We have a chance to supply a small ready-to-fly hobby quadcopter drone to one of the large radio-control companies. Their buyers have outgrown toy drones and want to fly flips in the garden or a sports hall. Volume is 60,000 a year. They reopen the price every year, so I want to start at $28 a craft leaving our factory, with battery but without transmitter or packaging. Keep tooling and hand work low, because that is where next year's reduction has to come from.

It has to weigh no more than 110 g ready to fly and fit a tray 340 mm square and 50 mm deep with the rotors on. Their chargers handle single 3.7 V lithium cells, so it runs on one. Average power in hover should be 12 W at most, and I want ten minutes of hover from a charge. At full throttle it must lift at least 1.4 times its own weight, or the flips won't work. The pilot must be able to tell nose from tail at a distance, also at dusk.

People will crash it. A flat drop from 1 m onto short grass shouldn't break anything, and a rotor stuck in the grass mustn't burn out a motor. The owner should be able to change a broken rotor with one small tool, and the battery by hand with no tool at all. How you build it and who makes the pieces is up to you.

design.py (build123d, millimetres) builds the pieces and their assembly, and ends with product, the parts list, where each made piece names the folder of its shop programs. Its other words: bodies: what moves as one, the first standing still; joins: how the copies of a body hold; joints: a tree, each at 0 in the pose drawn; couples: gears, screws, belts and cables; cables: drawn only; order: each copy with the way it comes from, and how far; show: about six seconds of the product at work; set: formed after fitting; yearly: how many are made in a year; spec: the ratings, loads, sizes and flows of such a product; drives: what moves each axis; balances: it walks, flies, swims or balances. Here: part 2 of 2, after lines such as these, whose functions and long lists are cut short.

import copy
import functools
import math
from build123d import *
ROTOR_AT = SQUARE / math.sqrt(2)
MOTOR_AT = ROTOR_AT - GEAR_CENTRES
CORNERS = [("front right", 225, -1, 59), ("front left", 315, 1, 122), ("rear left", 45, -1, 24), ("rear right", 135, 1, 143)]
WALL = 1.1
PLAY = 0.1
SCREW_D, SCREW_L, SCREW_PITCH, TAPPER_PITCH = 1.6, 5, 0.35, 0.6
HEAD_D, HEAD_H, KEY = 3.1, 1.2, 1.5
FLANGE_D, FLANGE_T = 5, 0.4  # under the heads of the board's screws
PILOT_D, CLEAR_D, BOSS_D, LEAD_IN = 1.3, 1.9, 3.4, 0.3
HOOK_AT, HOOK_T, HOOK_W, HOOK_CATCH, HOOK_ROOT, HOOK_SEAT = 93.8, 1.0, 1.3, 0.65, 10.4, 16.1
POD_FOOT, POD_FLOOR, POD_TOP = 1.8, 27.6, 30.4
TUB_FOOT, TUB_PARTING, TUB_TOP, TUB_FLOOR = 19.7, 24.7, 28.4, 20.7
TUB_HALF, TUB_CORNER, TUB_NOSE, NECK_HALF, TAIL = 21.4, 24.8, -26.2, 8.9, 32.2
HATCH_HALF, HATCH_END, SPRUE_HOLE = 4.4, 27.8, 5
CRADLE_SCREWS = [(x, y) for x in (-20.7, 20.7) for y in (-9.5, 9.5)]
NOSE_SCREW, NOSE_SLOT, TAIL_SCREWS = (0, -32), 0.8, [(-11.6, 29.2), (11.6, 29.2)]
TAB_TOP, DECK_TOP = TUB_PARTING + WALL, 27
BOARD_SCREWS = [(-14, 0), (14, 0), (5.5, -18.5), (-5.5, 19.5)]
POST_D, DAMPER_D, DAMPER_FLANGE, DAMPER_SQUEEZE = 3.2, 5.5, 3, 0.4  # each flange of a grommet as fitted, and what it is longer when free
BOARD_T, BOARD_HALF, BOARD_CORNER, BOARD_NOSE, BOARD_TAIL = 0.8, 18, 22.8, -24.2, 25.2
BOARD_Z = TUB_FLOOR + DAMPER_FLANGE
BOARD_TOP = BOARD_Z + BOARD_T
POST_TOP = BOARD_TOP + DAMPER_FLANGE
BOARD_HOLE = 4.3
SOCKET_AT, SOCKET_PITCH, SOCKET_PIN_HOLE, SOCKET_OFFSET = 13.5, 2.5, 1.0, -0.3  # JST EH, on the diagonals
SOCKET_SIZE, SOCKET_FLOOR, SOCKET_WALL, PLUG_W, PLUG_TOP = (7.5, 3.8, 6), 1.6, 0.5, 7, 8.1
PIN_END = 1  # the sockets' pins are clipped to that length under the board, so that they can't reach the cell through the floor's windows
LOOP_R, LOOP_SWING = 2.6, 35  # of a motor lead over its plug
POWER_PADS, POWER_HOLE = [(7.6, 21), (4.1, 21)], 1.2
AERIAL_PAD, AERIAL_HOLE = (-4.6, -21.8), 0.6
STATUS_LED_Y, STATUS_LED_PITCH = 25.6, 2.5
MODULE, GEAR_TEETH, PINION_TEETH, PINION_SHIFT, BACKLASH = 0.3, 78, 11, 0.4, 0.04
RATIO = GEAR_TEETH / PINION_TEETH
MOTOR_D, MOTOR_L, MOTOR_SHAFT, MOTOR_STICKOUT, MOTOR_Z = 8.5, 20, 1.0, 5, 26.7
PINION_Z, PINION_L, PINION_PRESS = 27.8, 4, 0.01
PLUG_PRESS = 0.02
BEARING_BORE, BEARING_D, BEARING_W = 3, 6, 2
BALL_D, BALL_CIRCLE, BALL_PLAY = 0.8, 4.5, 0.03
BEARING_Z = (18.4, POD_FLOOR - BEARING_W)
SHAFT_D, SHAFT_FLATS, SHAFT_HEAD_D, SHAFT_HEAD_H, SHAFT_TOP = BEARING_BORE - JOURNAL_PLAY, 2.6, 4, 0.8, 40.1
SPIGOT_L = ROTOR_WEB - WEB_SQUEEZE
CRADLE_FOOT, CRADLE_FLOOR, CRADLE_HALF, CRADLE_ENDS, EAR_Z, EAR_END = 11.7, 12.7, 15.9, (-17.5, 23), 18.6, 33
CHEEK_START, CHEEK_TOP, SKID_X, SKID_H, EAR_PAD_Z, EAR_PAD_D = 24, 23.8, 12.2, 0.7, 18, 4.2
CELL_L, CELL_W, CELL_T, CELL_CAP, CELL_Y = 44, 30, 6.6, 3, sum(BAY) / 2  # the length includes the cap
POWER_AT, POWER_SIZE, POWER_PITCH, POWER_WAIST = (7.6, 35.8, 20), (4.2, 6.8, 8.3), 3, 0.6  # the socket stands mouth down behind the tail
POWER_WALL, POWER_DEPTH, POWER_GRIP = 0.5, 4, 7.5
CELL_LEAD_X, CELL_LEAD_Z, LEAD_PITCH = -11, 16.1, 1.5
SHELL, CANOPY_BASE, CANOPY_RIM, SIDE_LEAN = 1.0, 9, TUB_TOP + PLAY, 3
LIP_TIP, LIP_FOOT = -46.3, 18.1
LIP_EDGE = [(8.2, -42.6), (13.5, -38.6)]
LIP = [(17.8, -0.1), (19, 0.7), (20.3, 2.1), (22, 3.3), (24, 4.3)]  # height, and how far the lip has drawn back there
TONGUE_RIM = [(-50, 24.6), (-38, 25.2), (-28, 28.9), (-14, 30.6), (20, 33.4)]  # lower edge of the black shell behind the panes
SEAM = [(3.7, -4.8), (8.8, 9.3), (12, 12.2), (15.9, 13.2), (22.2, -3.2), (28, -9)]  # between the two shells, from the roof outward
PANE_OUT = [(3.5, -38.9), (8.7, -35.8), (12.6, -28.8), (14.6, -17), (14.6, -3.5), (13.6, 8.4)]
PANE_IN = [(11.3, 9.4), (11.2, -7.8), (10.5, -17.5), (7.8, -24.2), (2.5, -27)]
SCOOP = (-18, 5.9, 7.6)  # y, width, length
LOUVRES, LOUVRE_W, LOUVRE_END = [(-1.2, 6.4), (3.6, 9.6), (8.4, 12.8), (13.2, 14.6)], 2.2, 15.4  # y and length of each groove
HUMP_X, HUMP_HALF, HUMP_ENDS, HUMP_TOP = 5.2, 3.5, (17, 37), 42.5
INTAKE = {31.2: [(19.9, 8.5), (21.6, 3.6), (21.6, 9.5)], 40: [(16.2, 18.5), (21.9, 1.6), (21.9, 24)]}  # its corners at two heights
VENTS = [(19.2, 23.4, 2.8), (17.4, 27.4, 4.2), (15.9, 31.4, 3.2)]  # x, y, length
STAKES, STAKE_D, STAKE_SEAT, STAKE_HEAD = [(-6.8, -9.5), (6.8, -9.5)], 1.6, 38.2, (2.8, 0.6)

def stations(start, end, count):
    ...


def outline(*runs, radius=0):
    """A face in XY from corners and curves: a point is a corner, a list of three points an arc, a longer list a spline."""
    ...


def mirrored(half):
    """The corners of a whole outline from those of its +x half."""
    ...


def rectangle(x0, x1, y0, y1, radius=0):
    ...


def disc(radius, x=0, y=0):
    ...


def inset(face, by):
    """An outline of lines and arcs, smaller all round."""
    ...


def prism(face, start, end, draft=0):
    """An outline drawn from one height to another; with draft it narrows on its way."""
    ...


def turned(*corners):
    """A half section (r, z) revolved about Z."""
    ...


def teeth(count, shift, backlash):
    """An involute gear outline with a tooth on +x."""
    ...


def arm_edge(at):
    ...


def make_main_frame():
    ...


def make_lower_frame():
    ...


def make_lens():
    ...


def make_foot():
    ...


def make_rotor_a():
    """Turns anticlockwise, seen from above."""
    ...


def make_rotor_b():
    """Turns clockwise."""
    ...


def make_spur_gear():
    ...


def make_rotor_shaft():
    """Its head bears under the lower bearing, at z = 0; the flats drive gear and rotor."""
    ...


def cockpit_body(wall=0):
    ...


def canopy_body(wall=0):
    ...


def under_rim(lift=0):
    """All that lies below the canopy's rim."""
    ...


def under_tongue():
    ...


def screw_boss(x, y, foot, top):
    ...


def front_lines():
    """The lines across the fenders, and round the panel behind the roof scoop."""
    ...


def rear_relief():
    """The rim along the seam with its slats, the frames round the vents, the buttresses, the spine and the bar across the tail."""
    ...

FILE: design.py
def make_front_canopy(staked=True):
    with BuildPart() as canopy:
        add(canopy_body())
        add(front_lines(), mode=Mode.SUBTRACT)
        edge = [*((-x, y) for x, y in reversed(LIP_EDGE)), (0, LIP_TIP), *LIP_EDGE]
        add(Solid.make_loft([Pos(0, 0, z) * outline([(x, y + back) for x, y in edge], (12, -32), (-12, -32)).outer_wire() for z, back in LIP]))
        add(canopy_body(SHELL), mode=Mode.SUBTRACT)
        add(under_rim(), mode=Mode.SUBTRACT)
        add(prism(outline(*mirrored([*SEAM, (SEAM[-1][0], 50)])), 10, 50), mode=Mode.SUBTRACT)
        # the panes and the roof scoop are openings, behind which the black shell lies
        for side in (-1, 1):
            add(prism(outline(*([(side * x, y) for x, y in edge] for edge in (PANE_OUT, PANE_IN))), 20, 50), mode=Mode.SUBTRACT)
        y, width, length = SCOOP
        add(prism(rectangle(-width / 2, width / 2, y - length / 2, y + length / 2, 0.7), 30, 50), mode=Mode.SUBTRACT)
        # screw boss and the two heat stakes that hold the black shell
        add(screw_boss(*NOSE_SCREW, TAB_TOP, 37) & cockpit_body(SHELL / 2))
        head_d, head_h = STAKE_HEAD
        for x, y in STAKES:
            add(prism(disc(STAKE_D / 2, x, y), STAKE_SEAT - (0 if staked else head_h * (head_d / STAKE_D) ** 2), 44) & cockpit_body(SHELL / 2))
            if staked:
                add(prism(disc(head_d / 2, x, y), STAKE_SEAT - head_h, STAKE_SEAT))
    return canopy.part


def hump_body(side, wall=0):
    """One of the two fairings on the tail; with a wall, its hollow."""
    front, back = HUMP_ENDS
    sections = []
    for y, half, top in ((front + 4 * wall + 1.2 * bool(wall), HUMP_HALF - 0.3, HUMP_TOP - 0.7), (front + 12, HUMP_HALF, HUMP_TOP), (back - 2.5, HUMP_HALF - 0.2, HUMP_TOP - 1.1), (back - wall, HUMP_HALF - 0.4, 38.4 + 0.6 * wall)):
        foot = 36 - wall
        section = outline(*mirrored([(half + 0.8 - wall * 1.05, foot), (half - 1.1 - wall * 0.7, top - wall)]))
        section = section.fillet_2d(1.2 - wall * 0.7, section.vertices().group_by(Axis.Y)[-1])
        sections.append(Plane.XZ.offset(-y) * (Pos(side * HUMP_X, 0) * section).outer_wire())
    return Solid.make_loft(sections, ruled=True)


def intake_room(side, wall=0):
    """The scoop in the flank; with a wall, the pocket that it makes in the shell."""
    sections = []
    for z, (inner, front, back) in INTAKE.items():
        corners = [inner, front, (27, front[1] - 0.3), (27, back[1] + 1), back] if wall else [inner, front, back]
        plan = outline(*((side * x, y) for x, y in corners), radius=0 if wall else 0.4).outer_wire()
        sections.append(Pos(0, 0, z - wall) * (plan.offset_2d(wall * 0.95, kind=Kind.INTERSECTION) if wall else plan))
    return Solid.make_loft(sections, ruled=True)


def rear_room(wall):
    """The room under the black shell, that far below its outer face."""
    behind = inset(outline(*mirrored([(SEAM[-1][0], 55), *reversed(SEAM[3:]), (SEAM[2][0], LOUVRE_END)])), PLAY + wall + 0.2)
    with BuildPart() as room:
        add(canopy_body(wall))
        add(prism(behind, 3, 50).fuse(under_tongue()), mode=Mode.INTERSECT)
        add(cockpit_body(SHELL + PLAY + wall) & prism(rectangle(-30, 30, -50, TONGUE_RIM[-1][0] - 1), 20, 50))
        for side in (-1, 1):
            add(hump_body(side, wall))
            add(intake_room(side, wall), mode=Mode.SUBTRACT)
    return room.part


def make_rear_canopy():
    with BuildPart() as canopy:
        add(canopy_body())
        add(rear_relief())
        add(prism(inset(outline(*mirrored([*SEAM, (SEAM[-1][0], 50)])), PLAY), 10, 50), mode=Mode.INTERSECT)
        for y, length in LOUVRES:
            add(prism(rectangle(-length / 2, length / 2, y - LOUVRE_W / 2, y + LOUVRE_W / 2, 0.9), 30, 50), mode=Mode.SUBTRACT)
        # the tongue that runs forward behind the panes
        add((cockpit_body(SHELL + PLAY) & prism(rectangle(-30, 30, -50, LOUVRE_END), 20, 50)) - under_tongue())
        add(prism(Pos(0, SCOOP[0]) * rectangle(-1.7, 1.7, -2.6, 2.4, 0.8), 37.5, 40.2, 8))
        for side in (-1, 1):
            add(hump_body(side))
            add(intake_room(side), mode=Mode.SUBTRACT)
        add(rear_room(SHELL), mode=Mode.SUBTRACT)
        add(under_rim(), mode=Mode.SUBTRACT)
        for side in (-1, 1):
            with Locations((side * HUMP_X, HUMP_ENDS[0] + 2, HUMP_TOP + 1.2)):
                Sphere(2.6, mode=Mode.SUBTRACT)
            for x, y, length in VENTS:
                add(prism(Pos(side * x, y) * Rot(0, 0, side * 22) * rectangle(-length / 2, length / 2, -1.2, 1.2, 0.8), 33, 45), mode=Mode.SUBTRACT)
        # screw bosses, seats of the heat stakes and the way for the nose boss
        for x, y in TAIL_SCREWS:
            add(screw_boss(x, y, DECK_TOP, 36.2))
        for x, y in STAKES:
            add(prism(disc(2.1, x, y), STAKE_SEAT, 43) & cockpit_body(SHELL * 1.5 + PLAY))
            add(prism(disc(STAKE_D / 2 + PLAY, x, y), 30, 50), mode=Mode.SUBTRACT)
        add(prism(disc(BOSS_D / 2 + 0.25, *NOSE_SCREW), 25, 50), mode=Mode.SUBTRACT)
    return canopy.part


# ---- Board

def board_outline():
    corner = BOARD_CORNER * math.sqrt(2)
    return mirrored([(corner + BOARD_NOSE, BOARD_NOSE), (BOARD_HALF, BOARD_HALF - corner), (BOARD_HALF, corner - BOARD_HALF), (corner - BOARD_TAIL, BOARD_TAIL)])


def plus_side(arm):
    """The side of an arm on which the plus of its motor runs: that toward the craft's middle plane."""
    return 1 if arm % 180 < 90 else -1


def socket_place(arm):
    """Pin 1, the plus, lies toward the socket's own -x."""
    return Rot(0, 0, arm) * Pos(SOCKET_AT, 0) * Rot(0, 0, -90 * plus_side(arm))


def socket_pin(arm, number):
    at = (socket_place(arm) * Pos((number - 1.5) * SOCKET_PITCH, 0)).position
    return at.X, at.Y


def make_control_board():
    with BuildPart() as board:
        add(prism(outline(*board_outline()), 0, BOARD_T))
        with Locations(BOARD_SCREWS):
            Hole(BOARD_HOLE / 2)
        with Locations([socket_pin(arm, number) for _, arm, _, _ in CORNERS for number in (1, 2)]):
            Hole(SOCKET_PIN_HOLE / 2)
        with Locations(POWER_PADS):
            Hole(POWER_HOLE / 2)
        with Locations(AERIAL_PAD):
            Hole(AERIAL_HOLE / 2)
    return board.part


# ---- Bought parts

def make_motor_can():
    with BuildPart() as can:
        add(prism(disc(MOTOR_D / 2), -MOTOR_L, 0))
        fillet(can.edges().group_by(Axis.Z)[-1], 0.4)
        add(prism(disc(1.5), 0, 0.5))
        add(prism(disc(MOTOR_D / 2 - 0.5), -MOTOR_L, 0.4 - MOTOR_L), mode=Mode.SUBTRACT)
        add(prism(disc(MOTOR_SHAFT / 2 + 0.03), 2 - MOTOR_L, 0.5), mode=Mode.SUBTRACT)
    return can.part


def make_motor_shaft():
    with BuildPart() as shaft:
        add(prism(disc(MOTOR_SHAFT / 2), 3 - MOTOR_L, MOTOR_STICKOUT))
        chamfer(shaft.edges().group_by(Axis.Z)[-1], 0.1)
    return shaft.part


def make_pinion():
    """The motor's maker presses it on while the shaft can still be backed up, before the can is closed."""
    with BuildPart() as pinion:
        add(prism(teeth(PINION_TEETH, PINION_SHIFT, BACKLASH / 2), 0, PINION_L))
        Hole((MOTOR_SHAFT - PINION_PRESS) / 2)
    return pinion.part


def make_bearing_outer_ring():
    with BuildPart() as ring:
        add(turned((2.55, 0), (BEARING_D / 2 - 0.1, 0), (BEARING_D / 2, 0.1), (BEARING_D / 2, BEARING_W - 0.1), (BEARING_D / 2 - 0.1, BEARING_W), (2.55, BEARING_W)))
        with Locations((0, 0, BEARING_W / 2)):
            Torus(BALL_CIRCLE / 2, BALL_D / 2)
    return ring.part


def make_bearing_inner_ring():
    with BuildPart() as ring:
        add(prism(disc(2), 0, BEARING_W))
        Hole(BEARING_BORE / 2)
        with Locations((0, 0, BEARING_W / 2)):
            Torus(BALL_CIRCLE / 2, BALL_D / 2 + BALL_PLAY, mode=Mode.SUBTRACT)
    return ring.part


def make_screw(flanged=False):
    with BuildPart() as screw:
        with BuildSketch(Plane.XZ):
            with BuildLine():
                Polyline((1, HEAD_H), (0, HEAD_H), (0, -SCREW_L), (SCREW_D / 2 - 0.2, -SCREW_L), (SCREW_D / 2, 0.2 - SCREW_L), (SCREW_D / 2, 0), (HEAD_D / 2, 0), (HEAD_D / 2, 0.35))
                RadiusArc((HEAD_D / 2, 0.35), (1, HEAD_H), -1)
            make_face()
        revolve(axis=Axis.Z)
        if flanged:
            add(prism(disc(FLANGE_D / 2), 0, FLANGE_T))
        with BuildSketch(Plane.XY.offset(HEAD_H)):
            RegularPolygon(KEY / 2, 6, major_radius=False)
        extrude(amount=-0.9, mode=Mode.SUBTRACT)
    return screw.part


def make_damping_ring():
    """A waisted grommet that stays in the board, at its free length; the board's underside is at z = 0."""
    bore, waist, rim, free = POST_D / 2, BOARD_HOLE / 2, DAMPER_D / 2, DAMPER_FLANGE + DAMPER_SQUEEZE
    with BuildPart() as ring:
        add(turned((bore, -free), (rim, -free), (rim, 0), (waist, 0), (waist, BOARD_T), (rim, BOARD_T), (rim, BOARD_T + free), (bore, BOARD_T + free)))
    return ring.part


def make_battery():
    """A stiff cap at the cell's rear end holds the protection circuit, and the catch bears on it."""
    with BuildPart() as cell:
        add(prism(rectangle(-CELL_W / 2, CELL_W / 2, -CELL_L / 2, CELL_L / 2 - CELL_CAP), 0, CELL_T))
        fillet(cell.edges().filter_by(Axis.Y), 1.6)
        add(prism(rectangle(2 - CELL_W / 2, CELL_W / 2 - 2, CELL_L / 2 - CELL_CAP, CELL_L / 2), 0, CELL_T - 0.4))
    return cell.part


def socket_outline(half, wall=0):
    return Pos(0, SOCKET_OFFSET) * rectangle(wall - half, half - wall, wall - SOCKET_SIZE[1] / 2, SOCKET_SIZE[1] / 2 - wall)


def make_motor_socket():
    width, depth, height = SOCKET_SIZE
    with BuildPart() as socket:
        add(prism(socket_outline(width / 2), 0, height))
        add(prism(socket_outline(width / 2, SOCKET_WALL), SOCKET_FLOOR, height), mode=Mode.SUBTRACT)
        add(prism(rectangle(-1.1, 1.1, -depth, 0), SOCKET_FLOOR + 1, height), mode=Mode.SUBTRACT)
        for side in (-1, 1):
            add(prism(disc(0.35, side * SOCKET_PITCH / 2), -BOARD_T - PIN_END, 0))
    return socket.part


def make_motor_plug():
    """JST EHR-2, as it sits in its socket."""
    width, depth, height = SOCKET_SIZE
    with BuildPart() as plug:
        add(prism(socket_outline((width + PLUG_PRESS) / 2, SOCKET_WALL), SOCKET_FLOOR, height))
        add(prism(socket_outline(PLUG_W / 2), height, PLUG_TOP))
        add(prism(rectangle(-1, 1, SOCKET_OFFSET - depth / 2, 0), SOCKET_FLOOR + 1.2, height))
    return plug.part


def power_outline(less=0):
    thick, wide, _ = POWER_SIZE
    return rectangle(less - thick / 2, thick / 2 - less, less - wide / 2, wide / 2 - less)


def make_power_socket():
    """Its mouth is at z = 0 and looks down; the waist takes a clip."""
    thick, _, height = POWER_SIZE
    low, high = TUB_PARTING - PLAY - POWER_AT[2], DECK_TOP + PLAY - POWER_AT[2]
    with BuildPart() as socket:
        for less, start, end in ((0, 0, low), (POWER_WAIST, low, high), (0, high, height)):
            add(prism(power_outline(less), start, end))
        add(prism(power_outline(POWER_WALL), 0, POWER_DEPTH), mode=Mode.SUBTRACT)
        add(prism(rectangle(0, thick, -0.6, 0.6), 0, POWER_DEPTH), mode=Mode.SUBTRACT)
    return socket.part


def make_battery_plug():
    """Its lead leaves toward -y, and leaves both ribbed sides free for finger and thumb."""
    thick, wide, _ = POWER_SIZE
    with BuildPart() as plug:
        add(prism(power_outline(), -POWER_GRIP, 0))
        add(prism(power_outline(POWER_WALL - PLUG_PRESS / 2), 0, POWER_DEPTH - PLAY))
        add(prism(rectangle(0, thick / 2, -0.5, 0.5), 0, POWER_DEPTH - 0.5))
        for z in stations(-POWER_GRIP, -POWER_GRIP / 2, 3):
            add(prism(rectangle(-thick / 2 - 0.3, thick / 2 + 0.3, 1 - wide / 2, wide / 2 - 1), z, z + 0.7))
    return plug.part


def make_status_led():
    """A 3 mm lamp that lies along Y, its leads flat on the board."""
    with BuildPart() as led:
        with Locations(Rot(-90, 0, 0)):
            add(turned((0, 0), (1.9, 0), (1.9, 1), (1.5, 1), (1.5, 3.6), (0, 3.6)))
        with Locations((0, 3.6, 0)):
            Sphere(1.5)
        for side in (-1, 1):
            add(prism(Pos(side * STATUS_LED_PITCH / 2, 0) * rectangle(-0.25, 0.25, -3.4, 0.3), BOARD_TOP - TUB_PARTING, BOARD_TOP - TUB_PARTING + 0.4))
    return led.part


# ---- Places

ARMS = [Rot(0, 0, arm) for _, arm, _, _ in CORNERS]
MOTORS = [arm * Pos(MOTOR_AT, 0) for arm in ARMS]
ROTORS = [Rot(0, 0, arm) * Pos(ROTOR_AT, 0) * Rot(0, 0, blades - arm) for _, arm, _, blades in CORNERS]
PINIONS = [motor * Rot(0, 0, 180 / PINION_TEETH - (blades - arm - 180) * RATIO) for motor, (_, arm, _, blades) in zip(MOTORS, CORNERS)]
SOCKET_PLACES = [Pos(0, 0, BOARD_TOP) * socket_place(arm) for _, arm, _, _ in CORNERS]
UPWARD = Rot(180, 0, 0)
UP, DOWN = [0, 0, 1], [0, 0, -1]

if __name__ == "__main__":
    lens, foot, gear, pinion, shaft = make_lens(), make_foot(), make_spur_gear(), make_pinion(), make_rotor_shaft()
    rotor_a, rotor_b, can, motor_shaft = make_rotor_a(), make_rotor_b(), make_motor_can(), make_motor_shaft()
    outer, inner, screw, ring = make_bearing_outer_ring(), make_bearing_inner_ring(), make_screw(), make_damping_ring()
    socket, plug, board_screw = make_motor_socket(), make_motor_plug(), make_screw(flanged=True)
    assembly = Compound(children=[
        Location() * make_main_frame(),  # Main frame-1
        Location() * make_lower_frame(),  # Lower frame-1
        Location() * make_front_canopy(),  # Front canopy-1
        Location() * make_rear_canopy(),  # Rear canopy-1
        *[arm * lens for arm in ARMS[:2]],  # Orange lens
        *[arm * lens for arm in ARMS[2:]],  # Clear lens
        *[motor * foot for motor in MOTORS],  # Foot
        *[motor * Pos(0, 0, MOTOR_Z) * can for motor in MOTORS],  # Motor can
        *[place * Pos(0, 0, MOTOR_Z) * motor_shaft for place in PINIONS],  # Motor shaft
        *[place * Pos(0, 0, PINION_Z) * pinion for place in PINIONS],  # Pinion
        *[rotor * Pos(0, 0, z) * outer for z in BEARING_Z for rotor in ROTORS],  # Bearing outer ring
        *[rotor * Pos(0, 0, z) * inner for z in BEARING_Z for rotor in ROTORS],  # Bearing inner ring
        *[rotor * Pos(0, 0, BEARING_Z[0]) * shaft for rotor in ROTORS],  # Rotor shaft
        *[rotor * gear for rotor in ROTORS],  # Spur gear
        ROTORS[0] * rotor_b,  # Orange rotor B-1
        ROTORS[1] * rotor_a,  # Orange rotor A-1
        ROTORS[2] * rotor_b,  # Black rotor B-1
        ROTORS[3] * rotor_a,  # Black rotor A-1
        *[rotor * Pos(0, 0, SHAFT_TOP + SPIGOT_L) * screw for rotor in ROTORS],  # Rotor screw
        Pos(0, 0, BOARD_Z) * make_control_board(),  # Control board-1
        *[Pos(x, y, BOARD_Z) * ring for x, y in BOARD_SCREWS],  # Damping ring
        *[place * socket for place in SOCKET_PLACES],  # Motor socket
        *[place * plug for place in SOCKET_PLACES[1::2]],  # Red motor plug
        *[place * plug for place in SOCKET_PLACES[0::2]],  # Black motor plug
        Pos(0, STATUS_LED_Y, TUB_PARTING) * make_status_led(),  # Status LED-1
        *[Pos(x, y, POST_TOP) * board_screw for x, y in BOARD_SCREWS],  # Board screw
        *[Pos(x, y, top - WALL) * UPWARD * screw for x, y, top in ((*NOSE_SCREW, TAB_TOP), *((*at, DECK_TOP) for at in TAIL_SCREWS))],  # Self-tapping screw
        *[Pos(x, y, EAR_PAD_Z) * UPWARD * screw for x, y in CRADLE_SCREWS],  # Self-tapping screw
        Pos(0, CELL_Y, CRADLE_FLOOR) * make_battery(),  # Battery-1
        Pos(POWER_AT) * make_power_socket(),  # Power socket-1
        Pos(POWER_AT) * make_battery_plug(),  # Battery plug-1
    ])


def copies(name, first=1, last=4):
    return [f"{name}-{n}" for n in range(first, last + 1)]


def on_arm(arm, *xyz):
    return [round(v, 2) for v in Vector(*xyz).rotate(Axis.Z, arm)]


def route(way):
    return [["airframe", [round(v, 2) for v in at], [round(v, 2) for v in toward]] for at, toward in way]


def motor_lead(arm, pin):
    """From the cap of the motor through the keel, along the arm beside the hook and the pad, through the hatch and down into that pin of the plug."""
    spine = plus_side(arm)
    side = spine if pin == 1 else -spine
    way = [((MOTOR_AT + 0.3, 0.9, MOTOR_Z - MOTOR_L + 0.4), (0, 0, -1)), ((MOTOR_AT - 2.5, 0.75, 4.5), (-1, 0, 0)), ((98.2, 0.75, 7.1), (-0.25, 0, 1)),
           ((97, 0.95, 10.6), (-0.45, 0.15, 1)), ((HOOK_AT + 0.7, 1.5, arm_edge(HOOK_AT) + 1.4), (-1, 0, 0.25))]
    way += [((at, out, arm_edge(at) + 1.3), (-1, spread, rise)) for at, out, spread, rise in ((78, 1.6, 0.01, 0.26), (59, 2.4, 0.08, 0.22), (48, 3.6, 0.1, 0.15), (38, 4.5, 0, 0.1))]
    way += [((TUB_CORNER, 2.2, BOARD_TOP + 1.3), (-1, -0.2 * (pin - 1), 0.05))]
    way = [(on_arm(arm, u, side * v, z), on_arm(arm, du, side * dv, dz)) for (u, v, z), (du, dv, dz) in way]
    # the loop over the plug swings toward the middle plane, where the canopy is higher
    plug, out = Vector(*socket_pin(arm, pin), BOARD_TOP + PLUG_TOP), Vector(LOOP_R, 0).rotate(Axis.Z, arm + spine * LOOP_SWING)
    rise = plug + 2 * out
    return route([*way, (rise - Vector(0, 0, 2.5), UP), (rise, UP), (plug + out + Vector(0, 0, LOOP_R), -out), (plug, DOWN)])


def battery_lead(side):
    """From the rear of the cell across under the tail to the plug, all of it above the cradle's floor."""
    z, back, plug = CELL_LEAD_Z + side * LEAD_PITCH / 2, CELL_Y + CELL_L / 2, POWER_AT[1] - POWER_SIZE[1] / 2
    bend = (plug - back) / 2
    return route([((CELL_LEAD_X, back, z), (0, 1, 0)), ((CELL_LEAD_X + bend, back + bend, z), (1, 0, 0)), ((POWER_AT[0] - bend, back + bend, z), (1, 0, 0)), ((POWER_AT[0], plug, z), (0, 1, 0))])


def power_lead(side):
    """From the socket in its clip over the tub's rear wall to the board."""
    socket = Vector(POWER_AT) + Vector(0, -side * POWER_PITCH / 2, POWER_SIZE[2])
    pad = Vector(*POWER_PADS[side < 0], socket.Z)
    crown = (socket + pad) / 2 + Vector(0, 0, 0.45 * (pad - socket).length)
    return route([(socket, UP), (crown, pad - socket), (pad, DOWN), ((pad.X, pad.Y, BOARD_TOP), DOWN)])


def plug_path(arm):
    """Up out of the socket, out over the board's corner, and down through the hatch."""
    body = SOCKET_AT + SOCKET_OFFSET * plus_side(arm)
    return [[0, 0, 5], on_arm(arm, (BOARD_CORNER + HATCH_END) / 2 - 0.25 - body, 0, 0), [0, 0, -25]]


BLACK, ORANGE = "#1c1c1e plastic", "#ff6414 plastic"
MOTOR = "coreless brushed motor 8.5 x 20, shaft 1, 3.7 V, 50000 rpm, with brass pinion 11 teeth module 0.3 and twin lead"
BEARING = "ball bearing MR63, 3 x 6 x 2, open"
PROPELLERS = ["Orange rotor B-1", "Orange rotor A-1", "Black rotor B-1", "Black rotor A-1"]
LENSES = [*copies("Orange lens", 1, 2), *copies("Clear lens", 1, 2)]
PLUGS = ["Black motor plug-1", "Red motor plug-1", "Black motor plug-2", "Red motor plug-2"]
NAMES = [name for name, _, _, _ in CORNERS]


def thread(pitch):
    return [{"male": True, "d": SCREW_D, "pitch": pitch, "from": [0, 0, 0], "to": [0, 0, -SCREW_L]}]


def spin(turns):
    return {f"{name} rotor": sense * 360 * turns for name, _, sense, _ in CORNERS}


product = {
    "name": "LaTrax quadcopter drone",
    "yearly": 60000,
    "balances": True,  # in flight; at rest it stands on its four feet
    "pieces": {
        "Main frame": {"folder": "main_frame", "material": "PA6-GF30", "finish": BLACK},
        "Lower frame": {"folder": "lower_frame", "material": "PA6", "finish": BLACK},
        "Front canopy": {"folder": "front_canopy", "material": "ABS", "finish": ORANGE, "set": True},
        "Rear canopy": {"folder": "rear_canopy", "material": "ABS", "finish": BLACK},
        "Orange lens": {"folder": "lens", "material": "PC", "finish": "#ff7a28 plastic"},  # tinted and translucent
        "Clear lens": {"folder": "lens", "material": "PC", "finish": "clear"},
        "Foot": {"folder": "foot", "material": "TPE", "finish": "black rubber"},
        "Orange rotor A": {"folder": "rotor_a", "material": "PA6", "finish": ORANGE},
        "Black rotor A": {"folder": "rotor_a", "material": "PA6", "finish": BLACK},
        "Orange rotor B": {"folder": "rotor_b", "material": "PA6", "finish": ORANGE},
        "Black rotor B": {"folder": "rotor_b", "material": "PA6", "finish": BLACK},
        "Spur gear": {"folder": "spur_gear", "material": "acetal (POM)", "finish": BLACK},
        "Rotor shaft": {"folder": "rotor_shaft", "material": "stainless steel 303", "finish": "stainless steel"},
        "Control board": {"folder": "control_board", "material": "FR4", "finish": "green"},
        "Motor can": {"bought": MOTOR, "material": "steel", "finish": "blackened steel", "grams": 5.0},
        "Motor shaft": {"bought": MOTOR, "material": "stainless steel", "finish": "steel", "grams": 0.18},
        "Pinion": {"bought": MOTOR, "material": "brass", "finish": "brass", "grams": 0.29},
        "Bearing outer ring": {"bought": BEARING, "material": "bearing steel", "finish": "steel", "grams": 0.14},
        "Bearing inner ring": {"bought": BEARING, "material": "bearing steel", "finish": "steel", "grams": 0.07},
        "Rotor screw": {"bought": "button head screw M1.6 x 5, hex socket 1.5, with thread lock patch", "material": "steel", "finish": "zinc steel", "grams": 0.11, "threads": thread(SCREW_PITCH)},
        "Self-tapping screw": {"bought": "self-tapping button head screw 1.6 x 5, hex socket 1.5", "material": "steel", "finish": "blackened steel", "grams": 0.1, "threads": thread(-TAPPER_PITCH)},
        "Board screw": {"bought": "self-tapping flanged button head screw 1.6 x 5, flange 5, hex socket 1.5", "material": "steel", "finish": "blackened steel", "grams": 0.14, "threads": thread(-TAPPER_PITCH)},
        "Damping ring": {"bought": "silicone rubber damping grommet, 20 Shore A, bore 3.2, groove 4.3 x 0.8, 5.5 x 7.6", "material": "silicone", "finish": "grey rubber", "grams": 0.12},
        "Motor socket": {"bought": "board socket JST EH, 2 poles, 2.5 pitch, upright, keyed, 3 A", "material": "PA6", "finish": "white plastic", "grams": 0.16},
        "Red motor plug": {"bought": "crimp plug JST EH, 2 poles, 2.5 pitch, keyed, 3 A, red", "material": "PA6", "finish": "red plastic", "grams": 0.14},
        "Black motor plug": {"bought": "crimp plug JST EH, 2 poles, 2.5 pitch, keyed, 3 A, black", "material": "PA6", "finish": BLACK, "grams": 0.14},
        "Status LED": {"bought": "LED 3 mm, blue, 20 mA", "material": "epoxy", "finish": "#2f7dff plastic", "grams": 0.1},
        "Battery": {"bought": "lithium polymer flight battery 3.7 V, 0.65 Ah, 20 C, 44 x 30 x 6.6, with lead and, in its end cap, a protection circuit of at most 10 milliohm, cut-off at 15 A and 2.5 V", "material": "foil pouch, lithium polymer", "finish": "dark grey plastic", "grams": 18.0},
        "Battery plug": {"bought": "right-angle battery plug, 2 poles, 3.0 pitch, keyed, 15 A", "material": "PA6", "finish": "red plastic", "grams": 0.5},
        "Power socket": {"bought": "in-line battery socket, 2 poles, 3.0 pitch, keyed, 15 A", "material": "PA6", "finish": "red plastic", "grams": 0.4},
    },
    "bodies": {
        "airframe": ["Main frame-1"],
        **{f"{name} rotor": [PROPELLERS[k], f"Spur gear-{k + 1}", f"Rotor shaft-{k + 1}", f"Rotor screw-{k + 1}", f"Bearing inner ring-{k + 1}", f"Bearing inner ring-{k + 5}"] for k, name in enumerate(NAMES)},
        **{f"{name} motor": [f"Motor shaft-{k + 1}", f"Pinion-{k + 1}"] for k, name in enumerate(NAMES)},
    },
    "joins": [
        *[[ring, "Main frame-1", "press"] for ring in copies("Bearing outer ring", 1, 8)],
        *[[can, "Main frame-1", "press"] for can in copies("Motor can")],  # a push fit between the column's sprung jaws; some 25 N push it out
        *[[lens, "Main frame-1", "snap"] for lens in LENSES],  # hooked at the pod; the lower frame traps the root
        *[[foot, lens, "snap"] for foot, lens in zip(copies("Foot"), LENSES)],
        *[[ring, "Control board-1", "snap"] for ring in copies("Damping ring")],
        ["Front canopy-1", "Rear canopy-1", "stake"],
        *[[part, "Control board-1", "solder"] for part in (*copies("Motor socket"), "Status LED-1")],
        *[[plug, socket, "press"] for plug, socket in zip(PLUGS, copies("Motor socket"))],  # held by their friction lock and contacts, and pulled by hand
        ["Power socket-1", "Main frame-1", "snap"],
        ["Battery plug-1", "Power socket-1", "press"],  # held by its contacts, and pulled by hand after each flight
        ["Battery-1", "Lower frame-1", "snap"],  # slides in over the sprung catch, which rises behind it; 4 N on the tab free it
    ],
    "joints": [{"name": f"{name} {part}", "type": "hinge", "on": "airframe", "moves": f"{name} {part}", "at": on_arm(arm, at, 0, POD_FLOOR), "axis": UP}
               for name, arm, _, _ in CORNERS for part, at in (("rotor", ROTOR_AT), ("motor", MOTOR_AT))],
    "couples": [{"follows": f"{name} motor", "drive": f"{name} rotor", "ratio": -RATIO, "between": [f"Pinion-{k + 1}", f"Spur gear-{k + 1}"]} for k, name in enumerate(NAMES)],

    # 0.69 mN m per ampere through 78:11 at 90 %: 8 mN m at 1.9 A, and 12 at 2.8 A while speeding up.
    # Hover takes 2.8 mN m at 4100 rpm; full throttle gives 5000 rpm and 164 g of thrust in all, and 5500 rpm and 198 g on a full cell.
    "drives": [{"joint": f"{name} rotor", "by": [f"Motor can-{k + 1}", f"Motor shaft-{k + 1}"], "rated": 0.008, "peak": 0.012, "speed": 5500 * 6, "brake": False} for k, name in enumerate(NAMES)],
    # VBAT: the cell behind its own protection circuit, 3.7 V, 3.2 A in hover, 5.3 A at full throttle and 11.2 A for a moment, by the battery lead, its 15 A plug and the power lead (AWG 22)
    # to J5, then through the 12 A fuse F1. Unplugging is the only switch.
    # Motors front right, front left, rear left, rear right: VBAT, 0.84 ohm, 1.3 A each at full throttle and 2.8 for a moment, switched low by Q1 to Q4
    # with D1 to D4, by their twin leads (AWG 26) to the 3 A sockets J1 to J4. The plus, white or red, is on pin 1.
    # U1 reads each motor's current at a shunt of its own, R41 to R44, and holds it to 2.8 A. A motor that takes over 2 A for half a second has a blocked rotor:
    # U1 then stops all four until the pilot arms again. Its firmware is no part of this design.
    # +2V8: U4 from VBAT, 2.8 V, 40 mA, for the processor U1, the six-axis sensor U2 and the radio U3, whose wire aerial ends free under the canopy.
    # Arm lamps D5 to D8: VBAT, 12 mA each, on the board, switched low by Q5. Status lamp D9: VBAT, 3 mA, switched by U1. There are no brakes or encoders.
    # U1 reads the cell through R2 and R3; under 3.0 V it stops motors and lamps and sleeps on 0.05 mA. Under 2.63 V, U6 shuts U4 off, which leaves 0.003 mA.
    "cables": [
        *[{"d": 0.8, "finish": f"{colour} plastic", "through": motor_lead(arm, pin)} for k, (_, arm, _, _) in enumerate(CORNERS) for pin, colour in zip((1, 2), (("white", "black"), ("red", "blue"))[k % 2])],
        *[{"d": 1.3, "finish": f"{colour} plastic", "through": lead(side)} for lead in (battery_lead, power_lead) for side, colour in ((1, "red"), (-1, "black"))],
        {"d": 0.6, "finish": "white plastic", "through": [["airframe", [*AERIAL_PAD, BOARD_TOP], UP], ["airframe", [AERIAL_PAD[0] + 1.5, AERIAL_PAD[1] + 5, 32], [0.1, 1, 0.4]], ["airframe", [-2.5, 4, 36], [0, 1, 0]]]},
    ],
    # Each plug and the power socket come on their leads, with the motor, battery or board; they are listed where they are plugged or clipped in
    "order": [
        {"put": ["Main frame-1"]},
        {"put": [*copies("Bearing outer ring"), *copies("Bearing inner ring")], "from": DOWN, "travel": 20},
        {"put": [*copies("Bearing outer ring", 5, 8), *copies("Bearing inner ring", 5, 8)], "from": UP, "travel": 10},
        *[{"put": [f"Motor can-{n}", f"Motor shaft-{n}", f"Pinion-{n}"], "from": DOWN, "travel": 35} for n in range(1, 5)],
        {"group": "board", "steps": [{"put": ["Control board-1"]}, {"put": [*copies("Motor socket"), "Status LED-1"], "from": UP, "travel": 8}, {"put": copies("Damping ring"), "from": UP, "travel": 8}]},
        {"put": ["@board"], "from": UP, "travel": 15},
        {"put": copies("Board screw"), "from": UP, "travel": 15},
        {"put": ["Power socket-1"], "from": [0, 1, 0], "travel": 8},
        *[{"put": [plug], "path": plug_path(arm)} for plug, (_, arm, _, _) in zip(PLUGS, CORNERS)],
        {"group": "canopy", "steps": [{"put": ["Front canopy-1"]}, {"put": ["Rear canopy-1"], "from": DOWN, "travel": 30}]},
        {"put": ["@canopy"], "from": UP, "travel": 25},
        {"put": copies("Self-tapping screw", 1, 3), "from": DOWN, "travel": 15},
        *[step for k, name in enumerate(NAMES) for step in (
            {"group": f"{name} lens", "steps": [{"put": [LENSES[k]]}, {"put": [f"Foot-{k + 1}"], "from": DOWN, "travel": 6}]},
            {"put": [f"@{name} lens"], "from": DOWN, "travel": 30})],
        {"put": ["Lower frame-1"], "from": DOWN, "travel": 25},
        {"put": copies("Self-tapping screw", 4, 7), "from": DOWN, "travel": 15},
        {"put": copies("Rotor shaft"), "from": DOWN, "travel": 40},
        {"put": copies("Spur gear"), "from": UP, "travel": 16},
        {"put": PROPELLERS, "from": UP, "travel": 15},
        {"put": copies("Rotor screw"), "from": UP, "travel": 10},
        {"put": ["Battery-1"], "from": [0, 1, 0], "travel": 65},
        {"put": ["Battery plug-1"], "from": DOWN, "travel": 6},
    ],
    "show": [
        {"light": True, "seconds": 0.5},
        {"move": spin(1), "seconds": 1.5},
        {"move": spin(8), "seconds": 3, "steady": True},
        {"move": spin(9), "seconds": 1},
    ],
    "spec": {"grams": 109, "size": [None, None, 43], "volts": 3.7, "watts": 12, "run_hours": 0.17},
}
